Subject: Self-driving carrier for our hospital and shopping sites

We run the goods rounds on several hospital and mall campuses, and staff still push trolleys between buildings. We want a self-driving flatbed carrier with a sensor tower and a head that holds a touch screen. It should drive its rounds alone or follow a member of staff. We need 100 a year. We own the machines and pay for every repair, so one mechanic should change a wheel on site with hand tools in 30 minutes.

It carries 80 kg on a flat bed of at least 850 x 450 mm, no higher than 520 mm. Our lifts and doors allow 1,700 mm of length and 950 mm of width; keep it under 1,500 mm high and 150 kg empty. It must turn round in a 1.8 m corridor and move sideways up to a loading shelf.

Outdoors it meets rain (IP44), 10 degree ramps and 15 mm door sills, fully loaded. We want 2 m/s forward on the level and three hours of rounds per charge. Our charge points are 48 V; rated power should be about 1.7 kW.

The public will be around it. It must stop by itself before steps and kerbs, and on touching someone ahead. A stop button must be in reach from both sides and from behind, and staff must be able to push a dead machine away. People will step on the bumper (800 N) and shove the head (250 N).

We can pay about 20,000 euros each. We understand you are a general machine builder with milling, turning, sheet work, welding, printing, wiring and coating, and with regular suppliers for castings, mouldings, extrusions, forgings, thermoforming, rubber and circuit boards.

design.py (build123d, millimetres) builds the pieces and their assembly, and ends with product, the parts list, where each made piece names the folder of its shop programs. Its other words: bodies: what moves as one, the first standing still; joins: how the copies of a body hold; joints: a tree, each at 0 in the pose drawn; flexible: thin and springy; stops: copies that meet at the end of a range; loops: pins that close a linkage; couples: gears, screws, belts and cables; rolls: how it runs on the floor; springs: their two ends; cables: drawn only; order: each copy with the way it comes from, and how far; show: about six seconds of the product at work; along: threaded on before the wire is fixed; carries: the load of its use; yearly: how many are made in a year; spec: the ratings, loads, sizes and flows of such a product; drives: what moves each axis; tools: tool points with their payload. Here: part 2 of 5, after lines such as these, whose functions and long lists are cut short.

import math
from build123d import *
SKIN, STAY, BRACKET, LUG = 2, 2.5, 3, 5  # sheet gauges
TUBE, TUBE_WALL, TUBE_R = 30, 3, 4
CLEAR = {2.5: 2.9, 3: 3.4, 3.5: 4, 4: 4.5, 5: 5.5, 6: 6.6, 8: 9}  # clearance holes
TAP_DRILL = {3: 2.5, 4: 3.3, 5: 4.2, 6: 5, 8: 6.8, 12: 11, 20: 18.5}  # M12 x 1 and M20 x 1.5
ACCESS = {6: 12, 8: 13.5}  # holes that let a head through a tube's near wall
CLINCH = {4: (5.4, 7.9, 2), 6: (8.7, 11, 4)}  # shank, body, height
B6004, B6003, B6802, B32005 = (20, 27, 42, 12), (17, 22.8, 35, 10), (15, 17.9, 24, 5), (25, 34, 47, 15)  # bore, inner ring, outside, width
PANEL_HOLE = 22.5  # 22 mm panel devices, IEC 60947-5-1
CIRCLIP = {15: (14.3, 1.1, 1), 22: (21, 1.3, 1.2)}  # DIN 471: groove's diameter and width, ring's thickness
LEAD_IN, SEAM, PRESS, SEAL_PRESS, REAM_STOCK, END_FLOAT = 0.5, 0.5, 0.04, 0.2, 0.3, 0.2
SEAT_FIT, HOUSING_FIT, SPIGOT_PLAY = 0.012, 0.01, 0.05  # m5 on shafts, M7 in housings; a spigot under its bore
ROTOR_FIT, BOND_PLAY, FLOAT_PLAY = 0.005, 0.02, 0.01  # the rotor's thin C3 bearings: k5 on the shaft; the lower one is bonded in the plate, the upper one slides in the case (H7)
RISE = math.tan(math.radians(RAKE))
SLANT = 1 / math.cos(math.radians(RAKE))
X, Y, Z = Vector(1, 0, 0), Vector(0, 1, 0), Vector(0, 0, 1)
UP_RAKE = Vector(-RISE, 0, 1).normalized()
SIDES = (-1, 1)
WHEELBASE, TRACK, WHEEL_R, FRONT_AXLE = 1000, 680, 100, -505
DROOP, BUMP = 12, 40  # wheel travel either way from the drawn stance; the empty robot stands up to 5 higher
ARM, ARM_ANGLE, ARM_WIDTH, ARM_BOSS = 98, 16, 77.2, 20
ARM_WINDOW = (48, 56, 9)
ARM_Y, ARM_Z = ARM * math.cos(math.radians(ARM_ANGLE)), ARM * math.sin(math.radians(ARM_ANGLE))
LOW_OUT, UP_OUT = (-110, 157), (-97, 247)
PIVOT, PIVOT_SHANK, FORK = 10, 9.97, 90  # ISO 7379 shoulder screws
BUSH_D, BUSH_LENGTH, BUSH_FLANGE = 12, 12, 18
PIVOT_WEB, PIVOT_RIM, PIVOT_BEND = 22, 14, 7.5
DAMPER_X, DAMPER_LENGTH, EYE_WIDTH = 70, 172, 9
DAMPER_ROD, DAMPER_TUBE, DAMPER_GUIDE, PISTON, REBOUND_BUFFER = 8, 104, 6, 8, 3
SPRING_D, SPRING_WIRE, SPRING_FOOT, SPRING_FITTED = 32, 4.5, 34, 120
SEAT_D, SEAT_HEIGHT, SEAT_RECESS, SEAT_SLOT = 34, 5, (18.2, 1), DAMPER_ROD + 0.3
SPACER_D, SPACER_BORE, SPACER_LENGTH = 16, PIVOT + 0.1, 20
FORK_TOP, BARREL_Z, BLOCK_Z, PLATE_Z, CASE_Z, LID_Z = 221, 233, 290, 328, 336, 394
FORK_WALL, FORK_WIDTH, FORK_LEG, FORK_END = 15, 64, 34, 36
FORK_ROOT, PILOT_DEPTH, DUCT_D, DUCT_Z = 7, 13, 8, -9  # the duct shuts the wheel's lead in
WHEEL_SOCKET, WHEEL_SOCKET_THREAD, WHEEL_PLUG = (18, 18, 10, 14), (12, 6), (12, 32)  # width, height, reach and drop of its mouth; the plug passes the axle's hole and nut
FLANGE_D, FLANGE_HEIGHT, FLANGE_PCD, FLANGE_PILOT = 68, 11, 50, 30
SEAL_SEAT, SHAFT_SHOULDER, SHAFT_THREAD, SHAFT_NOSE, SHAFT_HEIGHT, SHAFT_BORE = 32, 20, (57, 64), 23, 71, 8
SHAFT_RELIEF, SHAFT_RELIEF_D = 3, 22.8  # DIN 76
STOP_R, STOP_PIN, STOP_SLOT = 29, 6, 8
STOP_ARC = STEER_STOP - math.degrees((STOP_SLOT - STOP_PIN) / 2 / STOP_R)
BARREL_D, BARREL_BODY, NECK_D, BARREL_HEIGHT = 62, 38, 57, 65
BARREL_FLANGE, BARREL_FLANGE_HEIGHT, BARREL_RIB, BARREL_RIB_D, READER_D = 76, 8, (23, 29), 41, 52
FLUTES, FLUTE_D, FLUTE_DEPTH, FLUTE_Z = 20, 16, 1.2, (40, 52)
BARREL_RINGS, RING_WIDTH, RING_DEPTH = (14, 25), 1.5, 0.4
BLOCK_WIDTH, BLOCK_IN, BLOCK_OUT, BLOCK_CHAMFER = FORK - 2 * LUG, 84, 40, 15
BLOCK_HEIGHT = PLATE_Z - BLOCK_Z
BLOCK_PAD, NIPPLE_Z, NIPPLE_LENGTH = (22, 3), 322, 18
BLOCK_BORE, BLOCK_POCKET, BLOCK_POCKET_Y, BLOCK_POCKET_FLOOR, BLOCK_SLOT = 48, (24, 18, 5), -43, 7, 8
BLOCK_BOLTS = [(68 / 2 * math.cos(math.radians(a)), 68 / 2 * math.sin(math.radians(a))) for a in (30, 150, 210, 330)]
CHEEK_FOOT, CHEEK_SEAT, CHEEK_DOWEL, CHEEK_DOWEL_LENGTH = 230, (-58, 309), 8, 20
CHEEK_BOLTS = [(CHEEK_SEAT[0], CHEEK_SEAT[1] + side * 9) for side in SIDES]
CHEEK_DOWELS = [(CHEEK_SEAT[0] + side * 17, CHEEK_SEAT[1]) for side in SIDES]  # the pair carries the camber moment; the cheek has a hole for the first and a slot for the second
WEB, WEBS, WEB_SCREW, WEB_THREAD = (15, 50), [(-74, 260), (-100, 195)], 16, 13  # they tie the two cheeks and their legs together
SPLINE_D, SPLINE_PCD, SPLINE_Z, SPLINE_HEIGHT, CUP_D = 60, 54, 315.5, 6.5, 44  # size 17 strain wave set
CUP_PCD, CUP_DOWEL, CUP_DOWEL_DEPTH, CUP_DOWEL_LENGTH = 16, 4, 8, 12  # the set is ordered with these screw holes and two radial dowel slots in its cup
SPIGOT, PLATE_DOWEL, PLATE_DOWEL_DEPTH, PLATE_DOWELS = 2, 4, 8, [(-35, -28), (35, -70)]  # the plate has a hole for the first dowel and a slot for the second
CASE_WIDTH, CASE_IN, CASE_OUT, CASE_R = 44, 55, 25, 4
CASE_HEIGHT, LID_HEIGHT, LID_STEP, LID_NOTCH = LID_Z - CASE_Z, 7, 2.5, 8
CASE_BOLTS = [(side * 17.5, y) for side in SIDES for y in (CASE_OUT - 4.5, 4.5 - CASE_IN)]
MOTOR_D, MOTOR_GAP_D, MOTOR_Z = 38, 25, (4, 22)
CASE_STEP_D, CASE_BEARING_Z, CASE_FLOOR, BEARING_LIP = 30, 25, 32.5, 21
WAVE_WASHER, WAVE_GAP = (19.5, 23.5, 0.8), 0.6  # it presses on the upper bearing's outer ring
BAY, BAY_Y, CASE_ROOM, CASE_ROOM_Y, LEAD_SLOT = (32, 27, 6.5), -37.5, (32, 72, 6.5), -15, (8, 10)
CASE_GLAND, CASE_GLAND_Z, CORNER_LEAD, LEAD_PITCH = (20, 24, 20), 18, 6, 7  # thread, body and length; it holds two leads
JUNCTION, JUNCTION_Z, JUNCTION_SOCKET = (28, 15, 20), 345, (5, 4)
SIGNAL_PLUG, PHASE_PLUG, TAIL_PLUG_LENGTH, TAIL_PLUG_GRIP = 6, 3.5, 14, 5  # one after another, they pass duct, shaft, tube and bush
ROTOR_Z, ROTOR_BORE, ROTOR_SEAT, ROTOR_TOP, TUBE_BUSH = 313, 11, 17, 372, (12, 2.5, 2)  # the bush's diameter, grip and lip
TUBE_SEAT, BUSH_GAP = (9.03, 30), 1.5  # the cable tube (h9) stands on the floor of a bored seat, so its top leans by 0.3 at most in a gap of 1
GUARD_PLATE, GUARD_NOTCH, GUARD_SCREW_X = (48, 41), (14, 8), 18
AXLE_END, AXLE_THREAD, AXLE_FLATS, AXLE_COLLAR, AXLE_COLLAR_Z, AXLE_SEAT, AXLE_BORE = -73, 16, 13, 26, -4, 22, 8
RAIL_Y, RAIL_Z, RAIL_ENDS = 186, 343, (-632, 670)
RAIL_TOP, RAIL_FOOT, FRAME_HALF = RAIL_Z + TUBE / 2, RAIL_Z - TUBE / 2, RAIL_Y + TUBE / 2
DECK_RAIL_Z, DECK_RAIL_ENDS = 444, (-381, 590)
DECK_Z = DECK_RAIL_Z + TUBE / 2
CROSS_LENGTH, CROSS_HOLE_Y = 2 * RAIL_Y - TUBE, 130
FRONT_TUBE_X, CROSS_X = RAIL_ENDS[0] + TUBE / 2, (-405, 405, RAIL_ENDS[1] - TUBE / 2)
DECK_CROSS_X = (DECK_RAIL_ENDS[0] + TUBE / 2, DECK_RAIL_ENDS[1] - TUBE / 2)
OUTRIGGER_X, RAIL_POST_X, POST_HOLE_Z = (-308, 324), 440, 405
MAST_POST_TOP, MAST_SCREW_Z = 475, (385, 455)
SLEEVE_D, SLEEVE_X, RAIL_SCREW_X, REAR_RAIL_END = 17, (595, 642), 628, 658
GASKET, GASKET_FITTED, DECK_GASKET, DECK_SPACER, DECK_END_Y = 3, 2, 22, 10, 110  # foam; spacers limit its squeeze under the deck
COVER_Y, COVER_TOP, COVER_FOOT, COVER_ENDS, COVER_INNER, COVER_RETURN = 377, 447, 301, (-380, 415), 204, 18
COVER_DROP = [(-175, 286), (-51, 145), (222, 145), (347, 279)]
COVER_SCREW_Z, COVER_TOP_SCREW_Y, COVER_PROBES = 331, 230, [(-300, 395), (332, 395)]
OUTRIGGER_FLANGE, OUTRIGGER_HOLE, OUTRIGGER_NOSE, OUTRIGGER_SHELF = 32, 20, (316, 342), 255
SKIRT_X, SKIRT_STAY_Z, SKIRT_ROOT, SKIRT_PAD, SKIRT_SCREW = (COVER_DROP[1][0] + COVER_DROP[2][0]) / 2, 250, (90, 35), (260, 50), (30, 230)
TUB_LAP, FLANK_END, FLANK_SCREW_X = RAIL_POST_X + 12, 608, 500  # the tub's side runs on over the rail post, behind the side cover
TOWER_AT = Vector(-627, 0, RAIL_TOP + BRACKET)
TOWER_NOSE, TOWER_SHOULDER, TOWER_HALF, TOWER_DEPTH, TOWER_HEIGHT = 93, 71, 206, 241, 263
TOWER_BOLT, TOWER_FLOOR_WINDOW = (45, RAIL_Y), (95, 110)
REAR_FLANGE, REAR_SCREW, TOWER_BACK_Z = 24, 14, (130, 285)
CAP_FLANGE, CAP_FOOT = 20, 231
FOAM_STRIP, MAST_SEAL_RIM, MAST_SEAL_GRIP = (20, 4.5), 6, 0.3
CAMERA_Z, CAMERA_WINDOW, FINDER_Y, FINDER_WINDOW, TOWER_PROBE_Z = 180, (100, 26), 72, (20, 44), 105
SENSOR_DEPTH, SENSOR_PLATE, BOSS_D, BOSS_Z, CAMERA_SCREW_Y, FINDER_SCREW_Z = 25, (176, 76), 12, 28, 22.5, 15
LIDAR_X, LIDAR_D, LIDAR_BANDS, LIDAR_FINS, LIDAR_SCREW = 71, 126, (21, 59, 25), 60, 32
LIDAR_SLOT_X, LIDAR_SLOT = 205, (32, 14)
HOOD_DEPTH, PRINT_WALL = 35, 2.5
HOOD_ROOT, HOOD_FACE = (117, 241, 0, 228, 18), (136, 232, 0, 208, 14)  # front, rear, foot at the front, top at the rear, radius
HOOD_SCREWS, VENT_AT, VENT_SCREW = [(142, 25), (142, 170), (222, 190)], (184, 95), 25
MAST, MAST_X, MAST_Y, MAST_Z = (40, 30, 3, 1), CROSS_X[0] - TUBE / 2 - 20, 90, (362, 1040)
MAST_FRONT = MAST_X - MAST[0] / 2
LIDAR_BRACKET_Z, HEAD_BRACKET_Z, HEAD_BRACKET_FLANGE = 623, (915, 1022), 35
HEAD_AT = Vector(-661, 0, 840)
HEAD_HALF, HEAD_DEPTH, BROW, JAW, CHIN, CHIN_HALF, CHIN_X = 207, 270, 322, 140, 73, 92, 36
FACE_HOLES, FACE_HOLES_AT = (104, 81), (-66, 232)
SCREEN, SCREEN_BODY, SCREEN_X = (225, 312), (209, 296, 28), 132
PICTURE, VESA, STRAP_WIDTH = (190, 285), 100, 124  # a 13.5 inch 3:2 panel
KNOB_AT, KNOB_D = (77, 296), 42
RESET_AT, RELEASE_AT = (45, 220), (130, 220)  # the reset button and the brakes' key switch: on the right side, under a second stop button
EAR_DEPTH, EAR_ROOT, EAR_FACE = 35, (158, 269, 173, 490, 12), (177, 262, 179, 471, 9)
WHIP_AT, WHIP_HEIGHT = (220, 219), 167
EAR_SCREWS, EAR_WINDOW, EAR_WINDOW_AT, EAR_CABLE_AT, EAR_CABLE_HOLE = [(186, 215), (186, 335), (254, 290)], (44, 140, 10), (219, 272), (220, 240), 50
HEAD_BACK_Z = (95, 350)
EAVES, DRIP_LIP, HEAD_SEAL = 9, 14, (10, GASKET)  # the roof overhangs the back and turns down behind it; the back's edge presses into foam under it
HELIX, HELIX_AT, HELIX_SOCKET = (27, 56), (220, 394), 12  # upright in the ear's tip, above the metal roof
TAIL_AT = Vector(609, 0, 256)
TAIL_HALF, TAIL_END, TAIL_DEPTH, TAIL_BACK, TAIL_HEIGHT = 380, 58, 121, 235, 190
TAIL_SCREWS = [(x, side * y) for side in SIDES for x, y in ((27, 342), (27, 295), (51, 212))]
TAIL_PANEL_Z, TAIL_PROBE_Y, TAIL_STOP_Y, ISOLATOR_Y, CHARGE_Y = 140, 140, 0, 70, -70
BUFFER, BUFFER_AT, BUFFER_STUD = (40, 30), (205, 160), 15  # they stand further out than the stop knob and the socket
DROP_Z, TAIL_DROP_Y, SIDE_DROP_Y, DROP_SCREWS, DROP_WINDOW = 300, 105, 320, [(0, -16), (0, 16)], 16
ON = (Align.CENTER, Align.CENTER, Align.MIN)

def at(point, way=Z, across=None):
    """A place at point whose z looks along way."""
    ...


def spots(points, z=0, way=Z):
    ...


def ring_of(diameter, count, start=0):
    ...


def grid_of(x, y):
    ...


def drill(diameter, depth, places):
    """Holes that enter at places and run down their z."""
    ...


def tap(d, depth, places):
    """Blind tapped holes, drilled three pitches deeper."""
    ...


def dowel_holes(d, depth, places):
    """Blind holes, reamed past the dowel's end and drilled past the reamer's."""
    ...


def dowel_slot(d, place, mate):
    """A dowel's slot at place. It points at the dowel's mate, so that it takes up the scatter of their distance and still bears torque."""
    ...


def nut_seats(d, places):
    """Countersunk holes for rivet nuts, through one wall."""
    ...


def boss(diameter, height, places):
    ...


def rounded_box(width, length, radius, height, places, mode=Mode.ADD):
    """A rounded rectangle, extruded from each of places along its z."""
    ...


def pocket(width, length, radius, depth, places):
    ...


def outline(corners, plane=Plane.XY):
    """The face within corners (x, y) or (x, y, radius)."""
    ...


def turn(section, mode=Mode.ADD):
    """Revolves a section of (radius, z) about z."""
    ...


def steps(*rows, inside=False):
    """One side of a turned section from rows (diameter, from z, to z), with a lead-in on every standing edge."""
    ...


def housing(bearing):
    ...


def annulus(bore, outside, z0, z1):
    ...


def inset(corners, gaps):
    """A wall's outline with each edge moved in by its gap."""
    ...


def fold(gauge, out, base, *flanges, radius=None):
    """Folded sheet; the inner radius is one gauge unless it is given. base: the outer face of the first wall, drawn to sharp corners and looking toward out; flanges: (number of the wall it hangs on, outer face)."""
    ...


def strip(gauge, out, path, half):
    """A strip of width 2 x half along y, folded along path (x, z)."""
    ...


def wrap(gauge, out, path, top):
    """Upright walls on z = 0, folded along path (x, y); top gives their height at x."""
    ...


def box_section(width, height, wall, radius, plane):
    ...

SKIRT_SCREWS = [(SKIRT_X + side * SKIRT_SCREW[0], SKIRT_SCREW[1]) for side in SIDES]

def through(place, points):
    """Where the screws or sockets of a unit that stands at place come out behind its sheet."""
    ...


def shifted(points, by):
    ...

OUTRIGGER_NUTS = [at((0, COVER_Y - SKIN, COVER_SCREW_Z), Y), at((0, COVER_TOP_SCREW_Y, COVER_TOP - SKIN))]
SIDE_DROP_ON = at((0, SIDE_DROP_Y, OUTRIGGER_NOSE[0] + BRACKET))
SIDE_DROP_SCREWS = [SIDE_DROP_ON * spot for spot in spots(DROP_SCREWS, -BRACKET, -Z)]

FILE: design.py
def make_outrigger():
    """A drop sensor looks down through its foot."""
    inner, top = FRAME_HALF + SKIN, COVER_TOP - SKIN
    outer, (foot, nose) = COVER_Y - SKIN, OUTRIGGER_NOSE
    web, tip, gap = -OUTRIGGER_HOLE, OUTRIGGER_FLANGE - OUTRIGGER_HOLE, 2 * BRACKET + 1
    with BuildPart() as outrigger:
        fold(BRACKET, -X, [(web, y, z) for y, z in ((inner, foot), (outer, foot), (outer, nose), (outer - 4 * BRACKET, nose), (OUTRIGGER_SHELF, top - 4 * BRACKET), (OUTRIGGER_SHELF, top), (inner, top))],
             (0, [(web, inner, foot), (tip, inner, foot), (tip, inner, top - gap), (web, inner, top - gap)]),
             (0, [(web, outer, foot), (tip, outer, foot), (tip, outer, nose), (web, outer, nose)]),
             (0, [(web, inner + gap, top), (tip, inner + gap, top), (tip, OUTRIGGER_SHELF, top), (web, OUTRIGGER_SHELF, top)]),
             (0, [(x, SIDE_DROP_Y + side * 26, foot) for side in SIDES for x in (web, tip)[::side]]))
        drill(DROP_WINDOW, BRACKET, [SIDE_DROP_ON])
        drill(CLEAR[3], BRACKET, SIDE_DROP_SCREWS)
        drill(CLEAR[5], BRACKET, [at((0, inner, z), -Y) for z in (RAIL_Z, POST_HOLE_Z)])
        nut_seats(5, OUTRIGGER_NUTS)
        drill(64, BRACKET, [at((web, OUTRIGGER_SHELF, nose + 28), -X)])
    return outrigger.part


def make_side_cover(side):
    """side: -1 the left, 1 the right. The rear end is only a narrow return, so that the corner's leads swing clear of every edge"""
    y, inner, lip, under = side * COVER_Y, side * COVER_INNER, side * (COVER_Y - COVER_RETURN), COVER_TOP - SKIN - SEAM
    front, rear = COVER_ENDS
    face = [(front, COVER_TOP), (front, COVER_FOOT), *COVER_DROP, (rear, COVER_FOOT), (rear, COVER_TOP)]
    slants = [[Vector(x, y, z) for x, z in edge] for edge in (COVER_DROP[:2], COVER_DROP[:1:-1])]
    slants = [(a + (b - a).normalized() * 3 * SKIN, b) for a, b in slants]
    with BuildPart() as cover:
        fold(SKIN, Y * side, [(x, y, z) for x, z in face],
             *[(0, [a, b, (b.X, lip, b.Z), (a.X, lip, a.Z)]) for a, b in slants],
             *[(0, [(x, y, COVER_FOOT), (x, y, under), (x, edge, under), (x, edge, COVER_FOOT)]) for x, edge in ((front, inner), (rear, lip))],
             (0, [(front, y, COVER_TOP), (rear, y, COVER_TOP), (rear, inner, COVER_TOP), (front, inner, COVER_TOP)]))
        drill(PANEL_HOLE, SKIN, [at((x, y, z), Y * side) for x, z in COVER_PROBES])
        drill(CLEAR[5], SKIN, [at((x, y, COVER_SCREW_Z), Y * side) for x in OUTRIGGER_X] + spots([(x, side * COVER_TOP_SCREW_Y) for x in OUTRIGGER_X], COVER_TOP))
    return cover.part


def make_skirt_stay():
    """Bonded behind the side cover's drop and screwed to the tub, so that a kick doesn't bend the drop in."""
    inner, outer, straight = FRAME_HALF + SKIN, COVER_Y - SKIN, 5 * STAY
    half = [(SKIRT_ROOT[0] / 2, inner), (SKIRT_ROOT[0] / 2, inner + straight), (SKIRT_PAD[0] / 2, outer - straight), (SKIRT_PAD[0] / 2, outer)]
    with BuildPart() as stay:
        fold(STAY, Z, [(side * x, y, SKIRT_STAY_Z) for side in SIDES for x, y in half[::side]],
             *[(0, [(side * width / 2, y, SKIRT_STAY_Z - drop) for side in SIDES for drop in (0, height)[::side]]) for (width, height), y in ((SKIRT_ROOT, inner), (SKIRT_PAD, outer))])
        drill(CLEAR[4], STAY, [at((x - SKIRT_X, inner, z), -Y) for x, z in SKIRT_SCREWS])
    return stay.part


FLANK_SCREWS = [(FLANK_SCREW_X, DECK_RAIL_Z), (DECK_CROSS_X[1], POST_HOLE_Z)]


def make_flank():
    start = TUB_LAP + SEAM
    with BuildPart() as flank:
        extrude(outline([(x, z, 2) for x, z in ((start, RAIL_TOP), (FLANK_END, RAIL_TOP), (FLANK_END, DECK_Z - 1), (start, DECK_Z - 1))], Plane.XZ), amount=SKIN, dir=Y)
        drill(CLEAR[5], SKIN, [at((x, SKIN, z), Y) for x, z in FLANK_SCREWS])
    return flank.part


# ---- Tail: TIG-welded and ground

TAIL_PLAN = [(TAIL_END, -TAIL_HALF), (TAIL_DEPTH, -TAIL_BACK), (TAIL_DEPTH, TAIL_BACK), (TAIL_END, TAIL_HALF)]


def on_tail(y):
    return at((TAIL_DEPTH, y, TAIL_PANEL_Z), X)


TAIL_BUFFERS = [at((TAIL_DEPTH, side * BUFFER_AT[0], BUFFER_AT[1]), X) for side in SIDES]
TAIL_DROP_ON = on_tail(TAIL_DROP_Y) * at((0, 0, -SKIN), -Z)


def make_tail_top():
    notch, way, sill = FRAME_HALF + 1, CROSS_HOLE_Y + TUBE, RAIL_TOP + 2 * SKIN - TAIL_AT.Z
    half = [(TAIL_HALF, 0), (notch, 0), (notch, sill), (way, sill), (way, TAIL_HEIGHT - TUBE)]
    front = [(TAIL_HALF, TAIL_HEIGHT), *half, *[(-y, z) for y, z in half[::-1]], (-TAIL_HALF, TAIL_HEIGHT)]
    with BuildPart() as top:
        fold(SKIN, Z, [(x, y, TAIL_HEIGHT) for x, y in ((0, -TAIL_HALF), *TAIL_PLAN, (0, TAIL_HALF))], (0, [(0, y, z) for y, z in front]))
        drill(CLEAR[5], SKIN, spots(TAIL_SCREWS, TAIL_HEIGHT))
    return top.part


def make_tail_wall():
    start = 2 * SKIN
    with BuildPart() as wall:
        wrap(SKIN, -Y, [(start - 1, -TAIL_HALF), *TAIL_PLAN, (start - 1, TAIL_HALF)], lambda x: TAIL_HEIGHT - SKIN)
        drill(PANEL_HOLE, SKIN, [on_tail(y) for y in (-TAIL_PROBE_Y, CHARGE_Y, TAIL_STOP_Y, ISOLATOR_Y, TAIL_PROBE_Y)])
        drill(CLEAR[8], SKIN, TAIL_BUFFERS)
        drill(CLEAR[3], SKIN, through(TAIL_DROP_ON, DROP_SCREWS))
        drill(DROP_WINDOW, SKIN, [TAIL_DROP_ON])
        drill(CLEAR[5], SKIN, [at((RAIL_SCREW_X - TAIL_AT.X, side * TAIL_HALF, POST_HOLE_Z - TAIL_AT.Z), Y * side) for side in SIDES])
    return wall.part


# ---- Tower: shell, lid and floor are TIG-welded and ground
# A bead of sealant shuts the gap round camera and range finders; it is not drawn

TOWER_PLAN = [(TOWER_DEPTH, -TOWER_HALF), (TOWER_SHOULDER, -TOWER_HALF), (0, -TOWER_NOSE), (0, TOWER_NOSE), (TOWER_SHOULDER, TOWER_HALF), (TOWER_DEPTH, TOWER_HALF)]
TOWER_FACETS = [Vector(TOWER_NOSE - TOWER_HALF, side * TOWER_SHOULDER) for side in SIDES]
TOWER_PROBES = [at((TOWER_SHOULDER / 2, side * (TOWER_NOSE + TOWER_HALF) / 2, TOWER_PROBE_Z), way, way.cross(Z)) for side, way in zip(SIDES, TOWER_FACETS)]
TOWER_PROBES.insert(1, at((0, 0, TOWER_PROBE_Z), -X))
TOWER_BACK_SCREWS = [(side * (TOWER_HALF - REAR_SCREW), z) for side in SIDES for z in TOWER_BACK_Z]
TOWER_FLOOR_SCREWS = [(CROSS_X[0] - TOWER_AT.X, side * CROSS_HOLE_Y) for side in SIDES]
MAST_WINDOW = (MAST[0] * SLANT + 2.5, MAST[1] + 1.5, 1)
VENT_HOLES = [(0, 0), *ring_of(18, 6), *ring_of(36, 12)]


def lid_z(x, below=0):
    return TOWER_HEIGHT + x * RISE - below * SLANT


def on_lid(x, y=0):
    return at((x, y, lid_z(x)), UP_RAKE, Y.cross(UP_RAKE))


def on_wall(side, x, z, half=TOWER_HALF):
    return at((x, side * half, z), Y * side)


def on_front(y, z=CAMERA_Z, x=0):
    return at((x, y, z), -X)


LIDAR_SCREWS = [on_lid(LIDAR_X) * Pos(x, y) for x, y in grid_of(LIDAR_SCREW, LIDAR_SCREW)]


def make_tower_shell():
    with BuildPart() as shell:
        wrap(SKIN, X, [(TOWER_DEPTH, REAR_FLANGE - TOWER_HALF), *TOWER_PLAN, (TOWER_DEPTH, TOWER_HALF - REAR_FLANGE)], lambda x: lid_z(min(x, TOWER_DEPTH - SKIN), SKIN))
        pocket(*CAMERA_WINDOW, CAMERA_WINDOW[1] / 2, SKIN, [on_front(0)])
        pocket(*FINDER_WINDOW, 1, SKIN, [on_front(side * FINDER_Y) for side in SIDES])
        drill(PANEL_HOLE, SKIN, TOWER_PROBES)
        drill(CLINCH[4][0], SKIN, [at((TOWER_DEPTH, y, z), X) for y, z in TOWER_BACK_SCREWS])
        for side in SIDES:
            drill(CLEAR[3.5], SKIN, [on_wall(side, x, z) for x, z in HOOD_SCREWS])
            drill(6, SKIN, [on_wall(side, x, z) for x, z in shifted(VENT_HOLES, VENT_AT)])
            drill(CLEAR[4], SKIN, [on_wall(side, VENT_AT[0] + k * VENT_SCREW, VENT_AT[1] + k * VENT_SCREW) for k in SIDES])
    return shell.part


def make_tower_lid():
    end = TOWER_DEPTH - SKIN
    with BuildPart() as lid:
        fold(SKIN, UP_RAKE, [(min(x, end), y, lid_z(min(x, end))) for x, y in TOWER_PLAN])
        pocket(*MAST_WINDOW, SKIN, [on_lid(MAST_X - TOWER_AT.X, side * MAST_Y) for side in SIDES])
        pocket(*LIDAR_SLOT, LIDAR_SLOT[1] / 2, SKIN, [on_lid(LIDAR_SLOT_X)])
        drill(CLEAR[5], SKIN, LIDAR_SCREWS)
    return lid.part


def make_tower_floor():
    front, half = TOWER_FLOOR_WINDOW
    ear = TOWER_BOLT[0] - 12
    side = [(TOWER_DEPTH, half), (TOWER_DEPTH, TOWER_HALF), (ear, TOWER_HALF, 6), (ear, TOWER_NOSE + ear * (TOWER_HALF - TOWER_NOSE) / TOWER_SHOULDER), (0, TOWER_NOSE)]
    with BuildPart() as floor:
        extrude(outline([(front, half, 10), *side, *[(p[0], -p[1], *p[2:]) for p in side[::-1]], (front, -half, 10)]), amount=BRACKET, dir=-Z)
        drill(CLEAR[8], BRACKET, spots([(TOWER_BOLT[0], k * TOWER_BOLT[1]) for k in SIDES]))
        drill(CLEAR[5], BRACKET, spots(TOWER_FLOOR_SCREWS))
    return floor.part


def make_tower_back():
    back, front, wide = TOWER_DEPTH + SKIN, TOWER_DEPTH + SKIN - CAP_FLANGE, TOWER_HALF + SKIN + 0.3
    over = -SKIN - 0.3
    half = [(TOWER_HALF, 1), (TOWER_HALF, CAP_FOOT), (wide, CAP_FOOT), (wide, lid_z(back, over))]
    with BuildPart() as cover:
        fold(SKIN, X, [(back, side * y, z) for side in SIDES for y, z in half[::-side]],
             *[(0, [(back, side * wide, CAP_FOOT), (back, side * wide, lid_z(back, 0.3)), (front, side * wide, lid_z(front, 0.3)), (front, side * wide, CAP_FOOT - CAP_FLANGE * RISE / 2)]) for side in SIDES],
             (0, [(x, y, lid_z(x, over)) for x, y in ((back, -wide), (back, wide), (front, wide), (front, -wide))]))
        drill(CLEAR[4], SKIN, [at((back, y, z), X) for y, z in TOWER_BACK_SCREWS])
    return cover.part


def make_mast_seal():
    """A rubber collar on the lid; it grips the mast."""
    with BuildPart() as seal:
        rounded_box(MAST[0] * SLANT + 2 * MAST_SEAL_RIM, MAST[1] + 2 * MAST_SEAL_RIM, 3, SKIN, [Location()])
        pocket(MAST[0] * SLANT - 2 * MAST_SEAL_GRIP, MAST[1] - 2 * MAST_SEAL_GRIP, MAST[3], SKIN, spots([(0, 0)], SKIN))
    return seal.part


def make_lidar_bracket():
    x, front = MAST_FRONT - TOWER_AT.X, LIDAR_X - LIDAR_SCREW - 14
    with BuildPart() as bracket:
        strip(STAY, X, [(x, LIDAR_BRACKET_Z - TOWER_AT.Z - 20), (x, lid_z(x, SKIN)), (front, lid_z(front, SKIN))], MAST_Y + MAST[1] / 2)
        drill(CLINCH[6][0], STAY, [at((x, side * MAST_Y, LIDAR_BRACKET_Z - TOWER_AT.Z), X) for side in SIDES])
        drill(CLEAR[5], SKIN + STAY, LIDAR_SCREWS)
    return bracket.part


SENSOR_SCREWS = [(side * CAMERA_SCREW_Y, 0) for side in SIDES] + grid_of(FINDER_Y, FINDER_SCREW_Z)
BOSS_LENGTH, BOSS_THREAD = SENSOR_DEPTH - SKIN, 10


def make_sensor_plate():
    with BuildPart() as plate:
        rounded_box(*SENSOR_PLATE, 4, SKIN, [Location()])
        drill(CLEAR[3], SKIN, spots(SENSOR_SCREWS, SKIN))
        drill(CLEAR[4], SKIN, spots([(0, side * BOSS_Z) for side in SIDES], SKIN))
        drill(14, SKIN, spots([(0, 0), (-FINDER_Y, 0), (FINDER_Y, 0)], SKIN))  # for the plugs
    return plate.part


def make_sensor_boss():
    with BuildPart() as stud:
        turn([(0, 0), *steps((BOSS_D, 0, BOSS_LENGTH)), (0, BOSS_LENGTH)])
        tap(4, BOSS_THREAD, spots([(0, 0)], BOSS_LENGTH))
    return stud.part


def raked(row, y, wall=0.0, foot=None):
    """The outline of a hood or an ear at y: upright ends, raked top, round front corner."""
    front, rear, low, top, radius = row
    front, rear, top = front + wall, rear - wall, top - wall * (SLANT + RISE)
    under = [(front, low + wall * (SLANT + RISE)), (rear, low + wall * SLANT + (rear - row[0]) * RISE)] if foot is None else [(front, foot), (rear, foot)]
    return outline([*under, (rear, top), (front, top - (rear - front) * RISE, radius - wall)], Plane.XZ.offset(-y))


def between(root, face, share):
    return [a + (b - a) * share for a, b in zip(root, face)]


def screw_bosses(points, side, height):
    boss(9, height, [at((x, 0, z), Y * side) for x, z in points])
    drill(2.8, 10, [at((x, 0, z), -Y * side) for x, z in points])


def make_hood(side):
    """Keeps the rain off the fan or the loudspeaker; open below."""
    room = HOOD_DEPTH - PRINT_WALL
    with BuildPart() as hood:
        loft([raked(HOOD_ROOT, 0, foot=0), raked(HOOD_FACE, side * HOOD_DEPTH, foot=0)], ruled=True)
        loft([raked(between(HOOD_ROOT, HOOD_FACE, y / HOOD_DEPTH), side * y, PRINT_WALL, foot=-1) for y in (-1, room)], ruled=True, mode=Mode.SUBTRACT)
        screw_bosses(HOOD_SCREWS, side, room + 1)
    return hood.part


def make_mast():
    length = MAST_Z[1] - MAST_Z[0]
    with BuildPart() as mast:
        extrude(box_section(*MAST, Plane.XY), amount=length)
        for way, heights in ((-X, MAST_SCREW_Z), (X, (LIDAR_BRACKET_Z, *HEAD_BRACKET_Z))):
            entries = [at(way * MAST[0] / 2 + Z * (z - MAST_Z[0]), way) for z in heights]
            drill(CLEAR[6], MAST[0], entries)
            drill(ACCESS[6], MAST[2], entries)
    return mast.part


# ---- Head: face, sides and bracket are TIG-welded and ground
# The jaw's open seams and the bend reliefs are sealed from inside; the sealant is not drawn


def roof_z(x):
    return BROW + x * RISE


def floor_z(x, above=0):
    return (x - CHIN_X) * RISE + above * SLANT


def on_roof(x):
    return at((x, 0, roof_z(x)), UP_RAKE, Y.cross(UP_RAKE))


def cheek_facet(side):
    """Jaw corner, chin fold, chin foot, and where their plane meets side and floor."""
    jaw, chin, foot = Vector(0, side * HEAD_HALF, JAW), Vector(0, side * CHIN_HALF, CHIN), Vector(CHIN_X, side * CHIN_HALF, 0)
    normal, start, along = (chin - jaw).cross(foot - jaw), Vector(CHIN_X, side * HEAD_HALF, 0), Vector(1, 0, RISE)
    return [jaw, chin, foot, start + along * ((jaw - start).dot(normal) / along.dot(normal))]


FACE_SCREWS = shifted(grid_of(FACE_HOLES[0] / 2, FACE_HOLES[1] / 2), FACE_HOLES_AT)
HEAD_BACK_SCREWS = [(side * (HEAD_HALF - REAR_SCREW), z) for side in SIDES for z in HEAD_BACK_Z]
HEAD_BRACKET_SCREWS = [(side * MAST_Y, z - HEAD_AT.Z) for side in SIDES for z in HEAD_BRACKET_Z]


def make_head_face():
    half, end, eaves = HEAD_HALF - SKIN, HEAD_DEPTH - SEAM, HEAD_DEPTH + EAVES
    left, right = cheek_facet(-1), cheek_facet(1)
    front = inset([(0, -HEAD_HALF, BROW), *left[:2], *right[1::-1], (0, HEAD_HALF, BROW)], [SKIN, 0, 0, 0, SKIN, 0])
    floor = inset([*left[2:], (end, -HEAD_HALF, floor_z(end)), (end, HEAD_HALF, floor_z(end)), *right[:1:-1]], [SKIN + SEAM, SKIN, 0, SKIN, SKIN + SEAM, 0])
    with BuildPart() as face:
        fold(SKIN, -X, front, (0, [left[1], left[2], right[2], right[1]]), (1, floor), (0, [(x, y, roof_z(x)) for x, y in ((0, -half), (0, half), (eaves, half), (eaves, -half))]),
             (3, [(eaves, side * half, roof_z(eaves) - drop) for side in SIDES for drop in (0, DRIP_LIP)[::side]]))
        pocket(SCREEN_BODY[0] + 1, SCREEN_BODY[1] + 1, 3, SKIN, [on_roof(SCREEN_X)])
        x = MAST_X - HEAD_AT.X
        pocket(*MAST_WINDOW, SKIN, [at((x, side * MAST_Y, floor_z(x)), -UP_RAKE, Y.cross(UP_RAKE)) for side in SIDES])
        drill(CLEAR[2.5], SKIN, [on_front(y, z) for y, z in FACE_SCREWS])
    return face.part


def make_head_side(side):
    facet, y = cheek_facet(side), side * HEAD_HALF
    rear = [(HEAD_DEPTH, edge, z) for edge, z in ((y, floor_z(HEAD_DEPTH, 3 * SKIN)), (y, roof_z(HEAD_DEPTH) - 3 * SKIN))]
    with BuildPart() as panel:
        fold(SKIN, Y * side, [(0, y, BROW), facet[0], facet[3], (HEAD_DEPTH, y, floor_z(HEAD_DEPTH)), (HEAD_DEPTH, y, roof_z(HEAD_DEPTH))],
             (0, inset(facet, [1.5, 0.8, 0, 0])), (0, rear + [(x, y - side * REAR_FLANGE, z) for x, y, z in rear[::-1]]))
        drill(CLINCH[4][0], SKIN, [at((HEAD_DEPTH, side * (HEAD_HALF - REAR_SCREW), z), X) for z in HEAD_BACK_Z])
        drill(CLEAR[3.5], SKIN, [on_wall(side, x, z, HEAD_HALF) for x, z in EAR_SCREWS])
        drill(EAR_CABLE_HOLE, SKIN, [on_wall(side, *EAR_CABLE_AT, HEAD_HALF)])
        drill(PANEL_HOLE, SKIN, [on_wall(side, x, z, HEAD_HALF) for x, z in ([KNOB_AT] if side < 0 else [KNOB_AT, RESET_AT, RELEASE_AT])])
    return panel.part


def make_head_back():
    foot, top = floor_z(HEAD_DEPTH), roof_z(HEAD_DEPTH + SKIN / 2) - (SKIN + GASKET_FITTED) * SLANT
    with BuildPart() as back:
        rounded_box(2 * (HEAD_HALF - SKIN), top - foot, 1, SKIN, [at((HEAD_DEPTH, 0, (foot + top) / 2), X)])
        drill(CLEAR[4], SKIN, [at((HEAD_DEPTH + SKIN, y, z), X) for y, z in HEAD_BACK_SCREWS])
    return back.part


def make_head_bracket():
    """A channel from side to side, which carries the head on the masts."""
    x, top = MAST_FRONT - HEAD_AT.X, MAST_Z[1] - HEAD_AT.Z
    tip = x - HEAD_BRACKET_FLANGE
    with BuildPart() as bracket:
        strip(STAY, Z, [(tip, top), (x, top), (x, floor_z(x, SKIN)), (tip, floor_z(tip, SKIN))], HEAD_HALF - SKIN)
        drill(CLINCH[6][0], STAY, [at((x, y, z), X) for y, z in HEAD_BRACKET_SCREWS])
    return bracket.part


def make_screen_strap():
    """Its legs bear on the roof, and its web draws the screen down on its gasket by the VESA 100 holes."""
    half, depth, roof = SCREEN[0] / 2, SCREEN_BODY[2] + BRACKET, -GASKET_FITTED - SKIN
    with BuildPart() as strap:
        strip(BRACKET, -X, [(-half, roof), (-half, -depth), (half, -depth), (half, roof)], STRAP_WIDTH / 2)
        drill(CLEAR[4], BRACKET, spots(grid_of(VESA / 2, VESA / 2), BRACKET - depth))
    return strap.part

def make_ear(side):
    room = EAR_DEPTH - PRINT_WALL
    with BuildPart() as ear:
        loft([raked(EAR_ROOT, 0), raked(EAR_FACE, side * EAR_DEPTH)], ruled=True)
        loft([raked(between(EAR_ROOT, EAR_FACE, y / EAR_DEPTH), side * y, PRINT_WALL) for y in (PRINT_WALL, room)], ruled=True, mode=Mode.SUBTRACT)
        pocket(*EAR_WINDOW, PRINT_WALL, [at((EAR_WINDOW_AT[0], 0, EAR_WINDOW_AT[1]), -Y * side)])
        screw_bosses(EAR_SCREWS, side, room + 1)
        with Locations((HELIX_AT[0], side * EAR_DEPTH / 2, HELIX_AT[1])):
            Box(HELIX[0] + 2 * PRINT_WALL, room, HELIX_SOCKET, align=ON)
            Cylinder(HELIX[0] / 2 + 0.2, HELIX_SOCKET, align=ON, mode=Mode.SUBTRACT)
        drill(10.3, PRINT_WALL, [on_wall(side, *WHIP_AT, EAR_DEPTH)])
    return ear.part


# ---- Suspension


def arm_section():
    with BuildSketch(Plane.YZ) as section:
        SlotCenterPoint((ARM / 2, 0), (ARM, 0), ARM_BOSS)
    return section.sketch.face()


def make_arm():
    with BuildPart() as arm:
        extrude(arm_section(), amount=ARM_WIDTH / 2, both=True)
        pocket(*ARM_WINDOW, ARM_BOSS, spots([(0, ARM / 2)], ARM_BOSS / 2))
        drill(BUSH_D, ARM_WIDTH, [at((ARM_WIDTH / 2, y, 0), X) for y in (0, ARM)])
        chamfer(arm.edges().filter_by(GeomType.CIRCLE).filter_by(lambda edge: abs(edge.radius - BUSH_D / 2) < 1e-6), LEAD_IN)
    return arm.part


WEB_SCREWS = [(y, z + side * WEB_SCREW) for y, z in WEBS for side in SIDES]


def make_cheek():
    """x runs outward, y up; the origin is on the floor under the steering axis."""
    (low_y, low_z), (up_y, up_z), rim = LOW_OUT, UP_OUT, PIVOT_RIM
    front, leg = -BARREL_D / 2 - 1, low_y + 22
    corners = [(-BLOCK_IN, PLATE_Z, 2), (-BLOCK_IN, up_z + 2 * rim, 10), (up_y - rim, up_z + rim / 2, 12), (low_y - rim, low_z + rim / 2, 10),  # the leg's inboard edge runs straight from pivot to pivot, behind the coil-over
               (low_y - rim, low_z - rim, 12), (low_y + rim, low_z - rim, 12), (leg, low_z + rim, 20), (leg, CHEEK_FOOT, 14), (front, CHEEK_FOOT, 5), (front, PLATE_Z, 2)]
    with BuildPart() as cheek:
        extrude(outline(corners), amount=LUG, dir=Z)
        drill(PIVOT, LUG, spots([LOW_OUT, UP_OUT], LUG))
        drill(CLEAR[8], LUG, spots(CHEEK_BOLTS, LUG))
        drill(CHEEK_DOWEL, LUG, spots(CHEEK_DOWELS[:1], LUG))
        extrude(dowel_slot(CHEEK_DOWEL, *CHEEK_DOWELS[::-1]), amount=LUG, mode=Mode.SUBTRACT)
        drill(CLEAR[6], LUG, spots(WEB_SCREWS, LUG))
    return cheek.part


def make_cheek_web():
    with BuildPart() as web:
        Box(BLOCK_WIDTH, *WEB)
        tap(6, WEB_THREAD, [at((side * BLOCK_WIDTH / 2, 0, k * WEB_SCREW), X * side) for side in SIDES for k in SIDES])
    return web.part


def make_spring():
    with BuildPart() as spring:
        turn(annulus(SPRING_D - 2 * SPRING_WIRE, SPRING_D, 0, SPRING_FITTED))
    return spring.part


def make_spring_seat():
    with BuildPart() as seat:
        boss(SEAT_D, SEAT_HEIGHT, [Location()])
        drill(*SEAT_RECESS, spots([(0, 0)], SEAT_HEIGHT))
        pocket(SEAT_D, SEAT_SLOT, SEAT_SLOT, SEAT_HEIGHT, spots([((SEAT_D - SEAT_SLOT) / 2, 0)], SEAT_HEIGHT))
    return seat.part


def make_damper_spacer():
    with BuildPart() as spacer:
        turn(steps((SPACER_D, 0, SPACER_LENGTH)) + steps((SPACER_BORE, 0, SPACER_LENGTH), inside=True)[::-1])
    return spacer.part


def arm_turn(lift):
    """The arms' turn that lifts the wheel so far."""
    return math.degrees(math.asin((lift - ARM_Z) / ARM)) + ARM_ANGLE


def damper_stroke(lift):
    """How much shorter the damper is then."""
    return DAMPER_LENGTH - math.hypot(DAMPER_LENGTH - lift, math.sqrt(ARM**2 - (lift - ARM_Z) ** 2) - ARM_Y)


def damper_eye():
    with Locations(at((-EYE_WIDTH / 2, 0, 0), X)):
        Cylinder(10, EYE_WIDTH, align=ON)


def make_damper_body():
    with BuildPart() as damper:
        damper_eye()
        turn([(0, 7), (EYE_WIDTH / 2 - 0.4, 7), (EYE_WIDTH / 2 - 0.4, 12), (12, 16), (17, 22), (17, SPRING_FOOT), (10.5, SPRING_FOOT), (10.5, DAMPER_TUBE), (DAMPER_ROD / 2 + 0.05, DAMPER_TUBE),
              (DAMPER_ROD / 2 + 0.05, DAMPER_TUBE - DAMPER_GUIDE), (8, DAMPER_TUBE - DAMPER_GUIDE), (8, SPRING_FOOT), (0, SPRING_FOOT)])
        drill(PIVOT + 0.04, EYE_WIDTH, [at((EYE_WIDTH / 2, 0, 0), X)])
    return damper.part


def make_damper_rod():
    """With its piston and a buffer for each end of the stroke; the origin is the top eye."""
    r, seat = DAMPER_ROD / 2, SPRING_FOOT + SPRING_FITTED - DAMPER_LENGTH
    collar = seat + SEAT_HEIGHT - SEAT_RECESS[1]
    rebound, buffer = DAMPER_TUBE - DAMPER_GUIDE + damper_stroke(-DROOP) - DAMPER_LENGTH, DAMPER_TUBE + damper_stroke(BUMP) - DAMPER_LENGTH
    piston = rebound - REBOUND_BUFFER
    with BuildPart() as rod:
        damper_eye()
        turn([(0, piston - PISTON), (7.95, piston - PISTON), (7.95, piston), (7, piston), (7, rebound), (r, rebound), (r, buffer), (8, buffer), (10, seat - 2), (r, seat - 2), (r, collar), (9, collar), (9, collar + 2.5), (r, collar + 2.5), (r, -7), (0, -7)])
        drill(PIVOT + 0.04, EYE_WIDTH, [at((EYE_WIDTH / 2, 0, 0), X)])
    return rod.part


# ---- Steering
# Bracket and shaft, and barrel, block, plate, case and lid, meet on liquid gasket, and bearings and reducer are greased; neither is drawn

FORK_AXLE_Z = WHEEL_R - FORK_TOP
GUARD_SCREWS = [at((side * GUARD_SCREW_X, FORK_END, -FORK_WALL / 2), Y) for side in SIDES]
FORK_BACK, FORK_FOOT, FORK_RELIEF = -FORK_LEG - FORK_WALL, FORK_AXLE_Z - FORK_WIDTH / 2, 4
FLAT_CORNERS = grid_of((AXLE_FLATS - FORK_RELIEF) / 2 + 0.1, math.sqrt(AXLE_THREAD**2 - AXLE_FLATS**2) / 2)  # the reliefs leave the flats whole
FORK_SECTION = [(FORK_BACK, 0), (FORK_END, 0), (FORK_END, -FORK_WALL), (-FORK_LEG, -FORK_WALL, FORK_ROOT), (-FORK_LEG, FORK_FOOT), (FORK_BACK, FORK_FOOT)]
FORK_LEG_FACE = [(side * FORK_WIDTH / 2, z, *radius) for side in SIDES for z, *radius in ((0,), (FORK_FOOT, FORK_WIDTH / 2 - 1))[::side]]
GUARD_THREAD, FLANGE_SCREWS, DUCT = 7, ring_of(FLANGE_PCD, 6), at((0, FORK_BACK, DUCT_Z), -Y)


def axle_hole(plane):
    with BuildSketch(plane) as hole:
        Circle(AXLE_THREAD / 2 + 0.05)
        Rectangle(AXLE_FLATS + 0.1, AXLE_THREAD + 1, mode=Mode.INTERSECT)
    return hole.sketch.face()


def make_wheel_bracket():
    leg = at((0, FORK_BACK, FORK_AXLE_Z), -Y)
    with BuildPart() as bracket:
        extrude(outline(FORK_SECTION, Plane.YZ), amount=FORK_WIDTH / 2, both=True)
        extrude(outline(FORK_LEG_FACE, Plane.XZ), amount=-FORK_BACK, both=True, mode=Mode.INTERSECT)
        extrude(axle_hole(Plane(leg)), amount=FORK_WALL, dir=Y, mode=Mode.SUBTRACT)
        drill(FORK_RELIEF, FORK_WALL, [leg * Pos(x, y) for x, y in FLAT_CORNERS])
        drill(FLANGE_PILOT, PILOT_DEPTH, [Location()])  # blind, so that no spray gets up the steering axis
        drill(DUCT_D, -FORK_BACK, [DUCT])
        drill(WHEEL_SOCKET_THREAD[0], WHEEL_SOCKET_THREAD[1] + 2, [DUCT])
        drill(TAP_DRILL[WHEEL_SOCKET_THREAD[0]], WHEEL_SOCKET_THREAD[1] + 5, [DUCT])
        drill(CLEAR[6], FORK_WALL + 1, spots(FLANGE_SCREWS))
        tap(4, GUARD_THREAD, GUARD_SCREWS)
    return bracket.part


def make_guard_plate():
    width, height = GUARD_PLATE
    with BuildPart() as plate:
        rounded_box(width, height, 3, BRACKET, spots([(0, height / 2 - FORK_WALL / 2)]))
        pocket(GUARD_NOTCH[0], 2 * GUARD_NOTCH[1], 3, BRACKET, spots([(0, -FORK_WALL / 2)], BRACKET))
        drill(CLEAR[4], BRACKET, spots([(-GUARD_SCREW_X, 0), (GUARD_SCREW_X, 0), (0, 16)], BRACKET))
    return plate.part


SHAFT_OUTSIDE = steps((FLANGE_PILOT - SPIGOT_PLAY, -3, 0), (FLANGE_D, 0, FLANGE_HEIGHT), (SEAL_SEAT, FLANGE_HEIGHT, SHAFT_SHOULDER), (B32005[0] + SEAT_FIT, SHAFT_SHOULDER, SHAFT_THREAD[0] - SHAFT_RELIEF),
                      (SHAFT_RELIEF_D, SHAFT_THREAD[0] - SHAFT_RELIEF, SHAFT_THREAD[0]), (B32005[0], *SHAFT_THREAD), (SHAFT_NOSE, SHAFT_THREAD[1], SHAFT_HEIGHT))
SHAFT_INSIDE = [(11, -3), (SHAFT_BORE / 2, 12), (SHAFT_BORE / 2, SHAFT_HEIGHT - TUBE_SEAT[1]), (TUBE_SEAT[0] / 2, SHAFT_HEIGHT - TUBE_SEAT[1]), *steps((TUBE_SEAT[0], 0, SHAFT_HEIGHT), inside=True)[2:]]
CUP_THREAD, STOP_PIN_DEPTH = 9, 10
CUP_SCREWS, CUP_DOWELS, SPLINE_SCREWS = ring_of(CUP_PCD, 2, 60) + ring_of(CUP_PCD, 2, 120), ring_of(CUP_PCD, 2), ring_of(SPLINE_PCD, 12, 15)


def make_steering_shaft():
    with BuildPart() as shaft:
        turn(SHAFT_OUTSIDE + SHAFT_INSIDE[::-1])
        drill(6, FLANGE_HEIGHT, spots(FLANGE_SCREWS, FLANGE_HEIGHT))
        tap(3, CUP_THREAD, spots(CUP_SCREWS, SHAFT_HEIGHT))
        dowel_holes(CUP_DOWEL, CUP_DOWEL_DEPTH, spots(CUP_DOWELS, SHAFT_HEIGHT))
        dowel_holes(STOP_PIN, STOP_PIN_DEPTH - 1, spots([(0, -STOP_R)], FLANGE_HEIGHT))  # the pin stands on the end of the reamed length
    return shaft.part


BARREL_NECK_TOP = BARREL_HEIGHT - BARREL_FLANGE_HEIGHT
BARREL_OUTSIDE = steps((BARREL_D, 0, BARREL_BODY), (NECK_D, BARREL_BODY, BARREL_NECK_TOP), (BARREL_FLANGE - SPIGOT_PLAY, BARREL_NECK_TOP, BARREL_HEIGHT))
BARREL_INSIDE = steps((housing(B32005), 0, BARREL_RIB[0]), (BARREL_RIB_D, *BARREL_RIB), (housing(B32005), BARREL_RIB[1], BARREL_NECK_TOP), (READER_D, BARREL_NECK_TOP, BARREL_HEIGHT), inside=True)
FLUTE_PCD, STOP_DEPTH = NECK_D + FLUTE_D - 2 * FLUTE_DEPTH, 4


def make_barrel():
    with BuildPart() as barrel:
        turn(BARREL_OUTSIDE + BARREL_INSIDE[::-1])
        for z in BARREL_RINGS:
            turn(annulus(BARREL_D - 2 * RING_DEPTH, BARREL_D, z, z + RING_WIDTH), Mode.SUBTRACT)
        drill(FLUTE_D, FLUTE_Z[1] - FLUTE_Z[0], spots(ring_of(FLUTE_PCD, FLUTES), FLUTE_Z[1]))
        with BuildSketch():  # its ends are the steering's hard stops
            SlotArc(CenterArc((0, 0), STOP_R, 270 - STOP_ARC, 2 * STOP_ARC, mode=Mode.PRIVATE), STOP_SLOT)
        extrude(amount=STOP_DEPTH, mode=Mode.SUBTRACT)
        drill(5, BARREL_FLANGE_HEIGHT, spots(BLOCK_BOLTS, BARREL_HEIGHT))
    return barrel.part


def block_plan(pad=0):
    return [(side * x, *rest) for side in SIDES for x, *rest in ((BLOCK_WIDTH / 2 - BLOCK_CHAMFER - pad, BLOCK_OUT + pad), (BLOCK_WIDTH / 2, BLOCK_OUT - BLOCK_CHAMFER, 3), (BLOCK_WIDTH / 2, -BLOCK_IN, 3))[::-side]]


def on_flanks(points):
    return [at((side * BLOCK_WIDTH / 2, y, z - BLOCK_Z), X * side) for side in SIDES for y, z in points]


NIPPLE_ON, NIPPLE_HOLE = at((0, BLOCK_OUT + BLOCK_PAD[1], NIPPLE_Z - BLOCK_Z), Y), BLOCK_OUT + BLOCK_PAD[1] - SPLINE_D / 2 + 1
CHEEK_THREAD, SPLINE_THREAD = 18, 7


def make_steering_block():
    with BuildPart() as block:
        extrude(outline(block_plan()), amount=BLOCK_HEIGHT, dir=Z)
        with Locations((0, BLOCK_OUT, 0)):
            Box(*BLOCK_PAD, BLOCK_HEIGHT, align=(Align.CENTER, Align.MIN, Align.MIN))
        turn([(0, 0), *steps((BARREL_FLANGE, 0, BARREL_FLANGE_HEIGHT), inside=True)[:2], (BARREL_FLANGE / 2, BARREL_FLANGE_HEIGHT), (BLOCK_BORE / 2, BARREL_FLANGE_HEIGHT), (BLOCK_BORE / 2, SPLINE_Z - BLOCK_Z),
              (SPLINE_D / 2, SPLINE_Z - BLOCK_Z), *steps((SPLINE_D, 0, BLOCK_HEIGHT), inside=True)[2:], (0, BLOCK_HEIGHT)], Mode.SUBTRACT)
        pocket(*BLOCK_POCKET, BLOCK_HEIGHT - BLOCK_POCKET_FLOOR, spots([(0, BLOCK_POCKET_Y)], BLOCK_HEIGHT))
        pocket(BLOCK_SLOT, -BLOCK_POCKET_Y * 2 / 3, BLOCK_SLOT, BLOCK_HEIGHT - BLOCK_POCKET_FLOOR, spots([(0, BLOCK_POCKET_Y * 2 / 3)], BLOCK_HEIGHT))  # the output encoder's lead
        drill(CLEAR[5], BLOCK_HEIGHT, spots(BLOCK_BOLTS, BLOCK_HEIGHT))
        dowel_holes(PLATE_DOWEL, PLATE_DOWEL_DEPTH, spots(PLATE_DOWELS, BLOCK_HEIGHT))
        tap(3, SPLINE_THREAD, spots(SPLINE_SCREWS, SPLINE_Z - BLOCK_Z))
        tap(8, CHEEK_THREAD, on_flanks(CHEEK_BOLTS))
        dowel_holes(CHEEK_DOWEL, CHEEK_DOWEL_LENGTH - LUG, on_flanks(CHEEK_DOWELS))
        drill(5, NIPPLE_HOLE, [NIPPLE_ON])  # greases the reducer
    return block.part


PLATE_HEIGHT, PLATE_LEAD_HOLE = CASE_Z - PLATE_Z, (0, -46)
LOW_BEARING_Z, PLATE_SEAT = CASE_Z + SPIGOT - B6802[3], B6802[2] + BOND_PLAY


def make_motor_plate():
    top = PLATE_HEIGHT + SPIGOT
    with BuildPart() as plate:
        extrude(outline(block_plan()), amount=PLATE_HEIGHT, dir=Z)
        turn([(0, PLATE_HEIGHT), ((MOTOR_D - SPIGOT_PLAY) / 2, PLATE_HEIGHT), *steps((MOTOR_D - SPIGOT_PLAY, 0, top))[2:], (0, top)])
        turn([(0, 0), (BEARING_LIP / 2, 0), (BEARING_LIP / 2, top - B6802[3]), (PLATE_SEAT / 2, top - B6802[3]), *steps((PLATE_SEAT, 0, top), inside=True)[2:], (0, top)], Mode.SUBTRACT)
        drill(CLEAR[5], PLATE_HEIGHT, spots(BLOCK_BOLTS, PLATE_HEIGHT))
        drill(3, PLATE_HEIGHT, spots(CASE_BOLTS, PLATE_HEIGHT))
        drill(PLATE_DOWEL, PLATE_HEIGHT, spots(PLATE_DOWELS[:1], PLATE_HEIGHT))
        extrude(dowel_slot(PLATE_DOWEL, *PLATE_DOWELS[::-1]), amount=PLATE_HEIGHT, mode=Mode.SUBTRACT)
        drill(CLEAR[8], PLATE_HEIGHT, spots([PLATE_LEAD_HOLE], PLATE_HEIGHT))
    return plate.part


CASE_PLAN, CASE_MIDDLE = (CASE_WIDTH, CASE_IN + CASE_OUT, CASE_R), (0, (CASE_OUT - CASE_IN) / 2)
CASE_BORES = [(MOTOR_D, MOTOR_Z[1]), (CASE_STEP_D, CASE_BEARING_Z), (B6802[2] + FLOAT_PLAY, CASE_BEARING_Z + B6802[3] + WAVE_GAP), (BEARING_LIP, CASE_FLOOR)]


def make_motor_case(side):
    """side."""
    with BuildPart() as case:
        rounded_box(*CASE_PLAN, CASE_HEIGHT, spots([CASE_MIDDLE]))
        pocket(*CASE_ROOM, CASE_HEIGHT - CASE_FLOOR, spots([(0, CASE_ROOM_Y)], CASE_HEIGHT))
        pocket(*BAY, CASE_HEIGHT, spots([(0, BAY_Y)], CASE_HEIGHT))
        for diameter, depth in CASE_BORES:
            drill(diameter, depth, [at((0, 0, 0), -Z)])
        for seat, _ in CASE_BORES[::2]:
            chamfer(case.edges().filter_by(GeomType.CIRCLE).filter_by(lambda edge: abs(edge.radius - seat / 2) < 1e-6).sort_by(Axis.Z)[0], LEAD_IN)
        pocket(LEAD_SLOT[0], MOTOR_D / 2, LEAD_SLOT[0], LEAD_SLOT[1], spots([(0, -MOTOR_D / 2 - 2)], 0, -Z))  # the stator's lead
        drill(CLEAR[3], CASE_HEIGHT, spots(CASE_BOLTS, CASE_HEIGHT))
        drill(CASE_GLAND[0], CASE_WIDTH / 2, [at((side * CASE_WIDTH / 2, BAY_Y, CASE_GLAND_Z), X * side)])
    return case.part


LID_NOTCHES = [(x + math.copysign(LID_NOTCH / 2, x), y + math.copysign(LID_NOTCH / 2, y)) for x, y in CASE_BOLTS]
LID_ROOM, LID_ROOM_AT = (22, 58, 5, 3.5), (0, -23)


def make_motor_lid():
    with BuildPart() as lid:
        rounded_box(*CASE_PLAN, LID_HEIGHT, spots([CASE_MIDDLE]))
        pocket(2 * LID_NOTCH, 2 * LID_NOTCH, LID_NOTCH / 2, LID_STEP, spots(LID_NOTCHES, LID_HEIGHT))
        pocket(*LID_ROOM, spots([LID_ROOM_AT], 0, -Z))
        drill(CLEAR[3], LID_HEIGHT, spots(CASE_BOLTS, LID_HEIGHT))
    return lid.part


ROTOR_STEPS = [z - ROTOR_Z for z in (CASE_Z + SPIGOT, CASE_Z + MOTOR_Z[0] + 2, CASE_Z + CASE_BEARING_Z, ROTOR_TOP)]
ROTOR_OUTSIDE = steps((B6802[0] + ROTOR_FIT, 0, ROTOR_STEPS[0]), (ROTOR_SEAT, ROTOR_STEPS[0], ROTOR_STEPS[0] + 1.5), (ROTOR_SEAT + 3, ROTOR_STEPS[0] + 1.5, ROTOR_STEPS[1]), (ROTOR_SEAT, *ROTOR_STEPS[1:3]), (B6802[0] + ROTOR_FIT, *ROTOR_STEPS[2:]))
ROTOR_GROOVE = (SPLINE_Z - ROTOR_Z - CIRCLIP[B6802[0]][1], SPLINE_Z - ROTOR_Z)


def make_rotor_shaft():
    with BuildPart() as shaft:
        turn(ROTOR_OUTSIDE + [(ROTOR_BORE / 2, ROTOR_STEPS[-1]), (ROTOR_BORE / 2, 0)])
        turn(annulus(CIRCLIP[B6802[0]][0], ROTOR_SEAT, *ROTOR_GROOVE), Mode.SUBTRACT)
    return shaft.part


CABLE_TUBE_Z = FORK_TOP + SHAFT_HEIGHT - TUBE_SEAT[1]
CABLE_TUBE = (9, 0.5, ROTOR_TOP + BUSH_GAP + TUBE_BUSH[1] - CABLE_TUBE_Z)


def make_cable_tube():
    """Keeps the spinning rotor shaft off the hub lead."""
    diameter, wall, length = CABLE_TUBE
    with BuildPart() as tube:
        turn(annulus(diameter - 2 * wall, diameter, 0, length))
    return tube.part


def make_tube_bush():
    """Caps the cable tube, so that the lead bends over a round nylon lip."""
    (diameter, grip, lip), seat, bore = TUBE_BUSH, CABLE_TUBE[0] / 2 + 0.03, CABLE_TUBE[0] / 2 - CABLE_TUBE[1] - 0.2
    with BuildPart() as bush:
        turn([(seat, -grip), (diameter / 2, -grip), (diameter / 2, lip), (bore, lip, 1.5), (bore, 0), (seat, 0)])
    return bush.part


def make_ring(bore, outside, height):
    """A bearing ring, magnet ring, encoder ring or washer."""
    with BuildPart() as ring:
        turn(annulus(bore, outside, 0, height))
    return ring.part


def make_bearing(size):
    """Inner and outer ring"""
    bore, inner, outside, width = size
    return make_ring(bore, inner, width), make_ring(inner + 0.1, outside, width)


def make_rotor_bearing():
    """Inner ring with its raceway, and outer ring with the row of balls that holds it there; the row is drawn as a rib"""
    bore, inner, outside, width = B6802
    track, ball, play = inner - 1, 2, 0.02
    with BuildPart() as inner_ring:
        turn(annulus(bore, inner, 0, width))
        turn(annulus(track, inner, (width - ball) / 2, (width + ball) / 2), Mode.SUBTRACT)
    with BuildPart() as outer_ring:
        turn(annulus(WAVE_WASHER[0], outside, 0, width))
        turn(annulus(track + 2 * play, outside, (width - ball) / 2 + play, (width + ball) / 2 - play))
    return inner_ring.part, outer_ring.part


def make_lip_seal(bore, outside, width):
    lip, rim, wall = bore / 2, outside / 2, (outside - bore) / 10
    with BuildPart() as seal:
        turn([(lip + wall, 0), (rim, 0), (rim, width), (rim - wall, width), (rim - wall, wall), (lip + 2 * wall, wall), (lip + 1.5 * wall, width - 1), (lip, width - 1), (lip, width - 2)])
    return seal.part


def make_locknut():
    """DIN 981 KM5."""
    with BuildPart() as nut:
        turn([(12.5, 0), (16, 0), (19, 2), (19, 7), (12.5, 7)])
        with PolarLocations(19, 4):
            Box(4, 5, 14, mode=Mode.SUBTRACT)
    return nut.part


CUP_FOOT, CUP_HEIGHT = 5, SPLINE_Z + SPLINE_HEIGHT - FORK_TOP - SHAFT_HEIGHT


def make_flexspline():
    with BuildPart() as cup:
        turn([(5, 0), (SHAFT_NOSE / 2 + 0.02, 0), (SHAFT_NOSE / 2 + 0.02, -1.5), (13.5, -1.5), (13.5, CUP_FOOT - 1), (CUP_D / 2, CUP_FOOT - 1), (CUP_D / 2, CUP_HEIGHT), (CUP_D / 2 - 0.6, CUP_HEIGHT), (CUP_D / 2 - 0.6, CUP_FOOT), (5, CUP_FOOT)])
        drill(CLEAR[3], CUP_FOOT, spots(CUP_SCREWS, CUP_FOOT))
        for pair in (CUP_DOWELS, CUP_DOWELS[::-1]):  # the pilot alone centres the cup; the slots are blind, so that the dowels stay in
            extrude(dowel_slot(CUP_DOWEL, *pair), amount=CUP_DOWEL_LENGTH - CUP_DOWEL_DEPTH + END_FLOAT, mode=Mode.SUBTRACT)
    return cup.part


def make_circular_spline():
    with BuildPart() as spline:
        turn(annulus(CUP_D + 0.2, SPLINE_D - 0.02, 0, SPLINE_HEIGHT))
        drill(CLEAR[3], SPLINE_HEIGHT, spots(SPLINE_SCREWS, SPLINE_HEIGHT))
    return spline.part


def make_wave_generator():
    """Its hub bears on the lower rotor bearing, and a circlip holds it there."""
    bore, hub, length = (B6802[0] - 0.02) / 2, B6802[1] / 2, LOW_BEARING_Z - SPLINE_Z
    with BuildPart() as generator:
        turn([(bore, 0), (CUP_D / 2 - 0.7, 0), (CUP_D / 2 - 0.7, SPLINE_HEIGHT), (hub, SPLINE_HEIGHT), (hub, length), (bore, length)])
    return generator.part


def make_steering_stator():
    height = MOTOR_Z[1] - MOTOR_Z[0]
    with BuildPart() as stator:
        turn(annulus(MOTOR_GAP_D, MOTOR_D - 0.04, 0, height))
        with PolarLocations(MOTOR_GAP_D / 2 + 1.5, 12):
            Box(5, 1, height, align=ON, mode=Mode.SUBTRACT)
    return stator.part


def make_read_head():
    with BuildPart() as head:
        rounded_box(12, 7, 1, 5, [Location()])
    return head.part


JUNCTION_SOCKETS = {"output encoder": (-10.5, -4), "stator": (-10.5, 3.5), "motor encoder": (-3, 3.5)}
SIGNAL_SOCKET, PHASE_SOCKETS = (10.5, -4), [(4 * k - 3, -4) for k in range(3)]


def make_junction(side):
    """The moulded end of a corner's two leads, with sockets for the stator, the two encoders and the wheel socket's tails. side."""
    with BuildPart() as junction:
        rounded_box(*JUNCTION[:2], 3, JUNCTION[2], [Location()])
        boss(*JUNCTION_SOCKET, on_junction(side, JUNCTION_SOCKETS.values()))
        drill(SIGNAL_PLUG, TAIL_PLUG_GRIP, on_junction(side, [SIGNAL_SOCKET]))
        drill(PHASE_PLUG, TAIL_PLUG_GRIP, on_junction(side, PHASE_SOCKETS))
    return junction.part


def on_junction(side, points):
    return spots([(side * x, y) for x, y in points], JUNCTION[2])
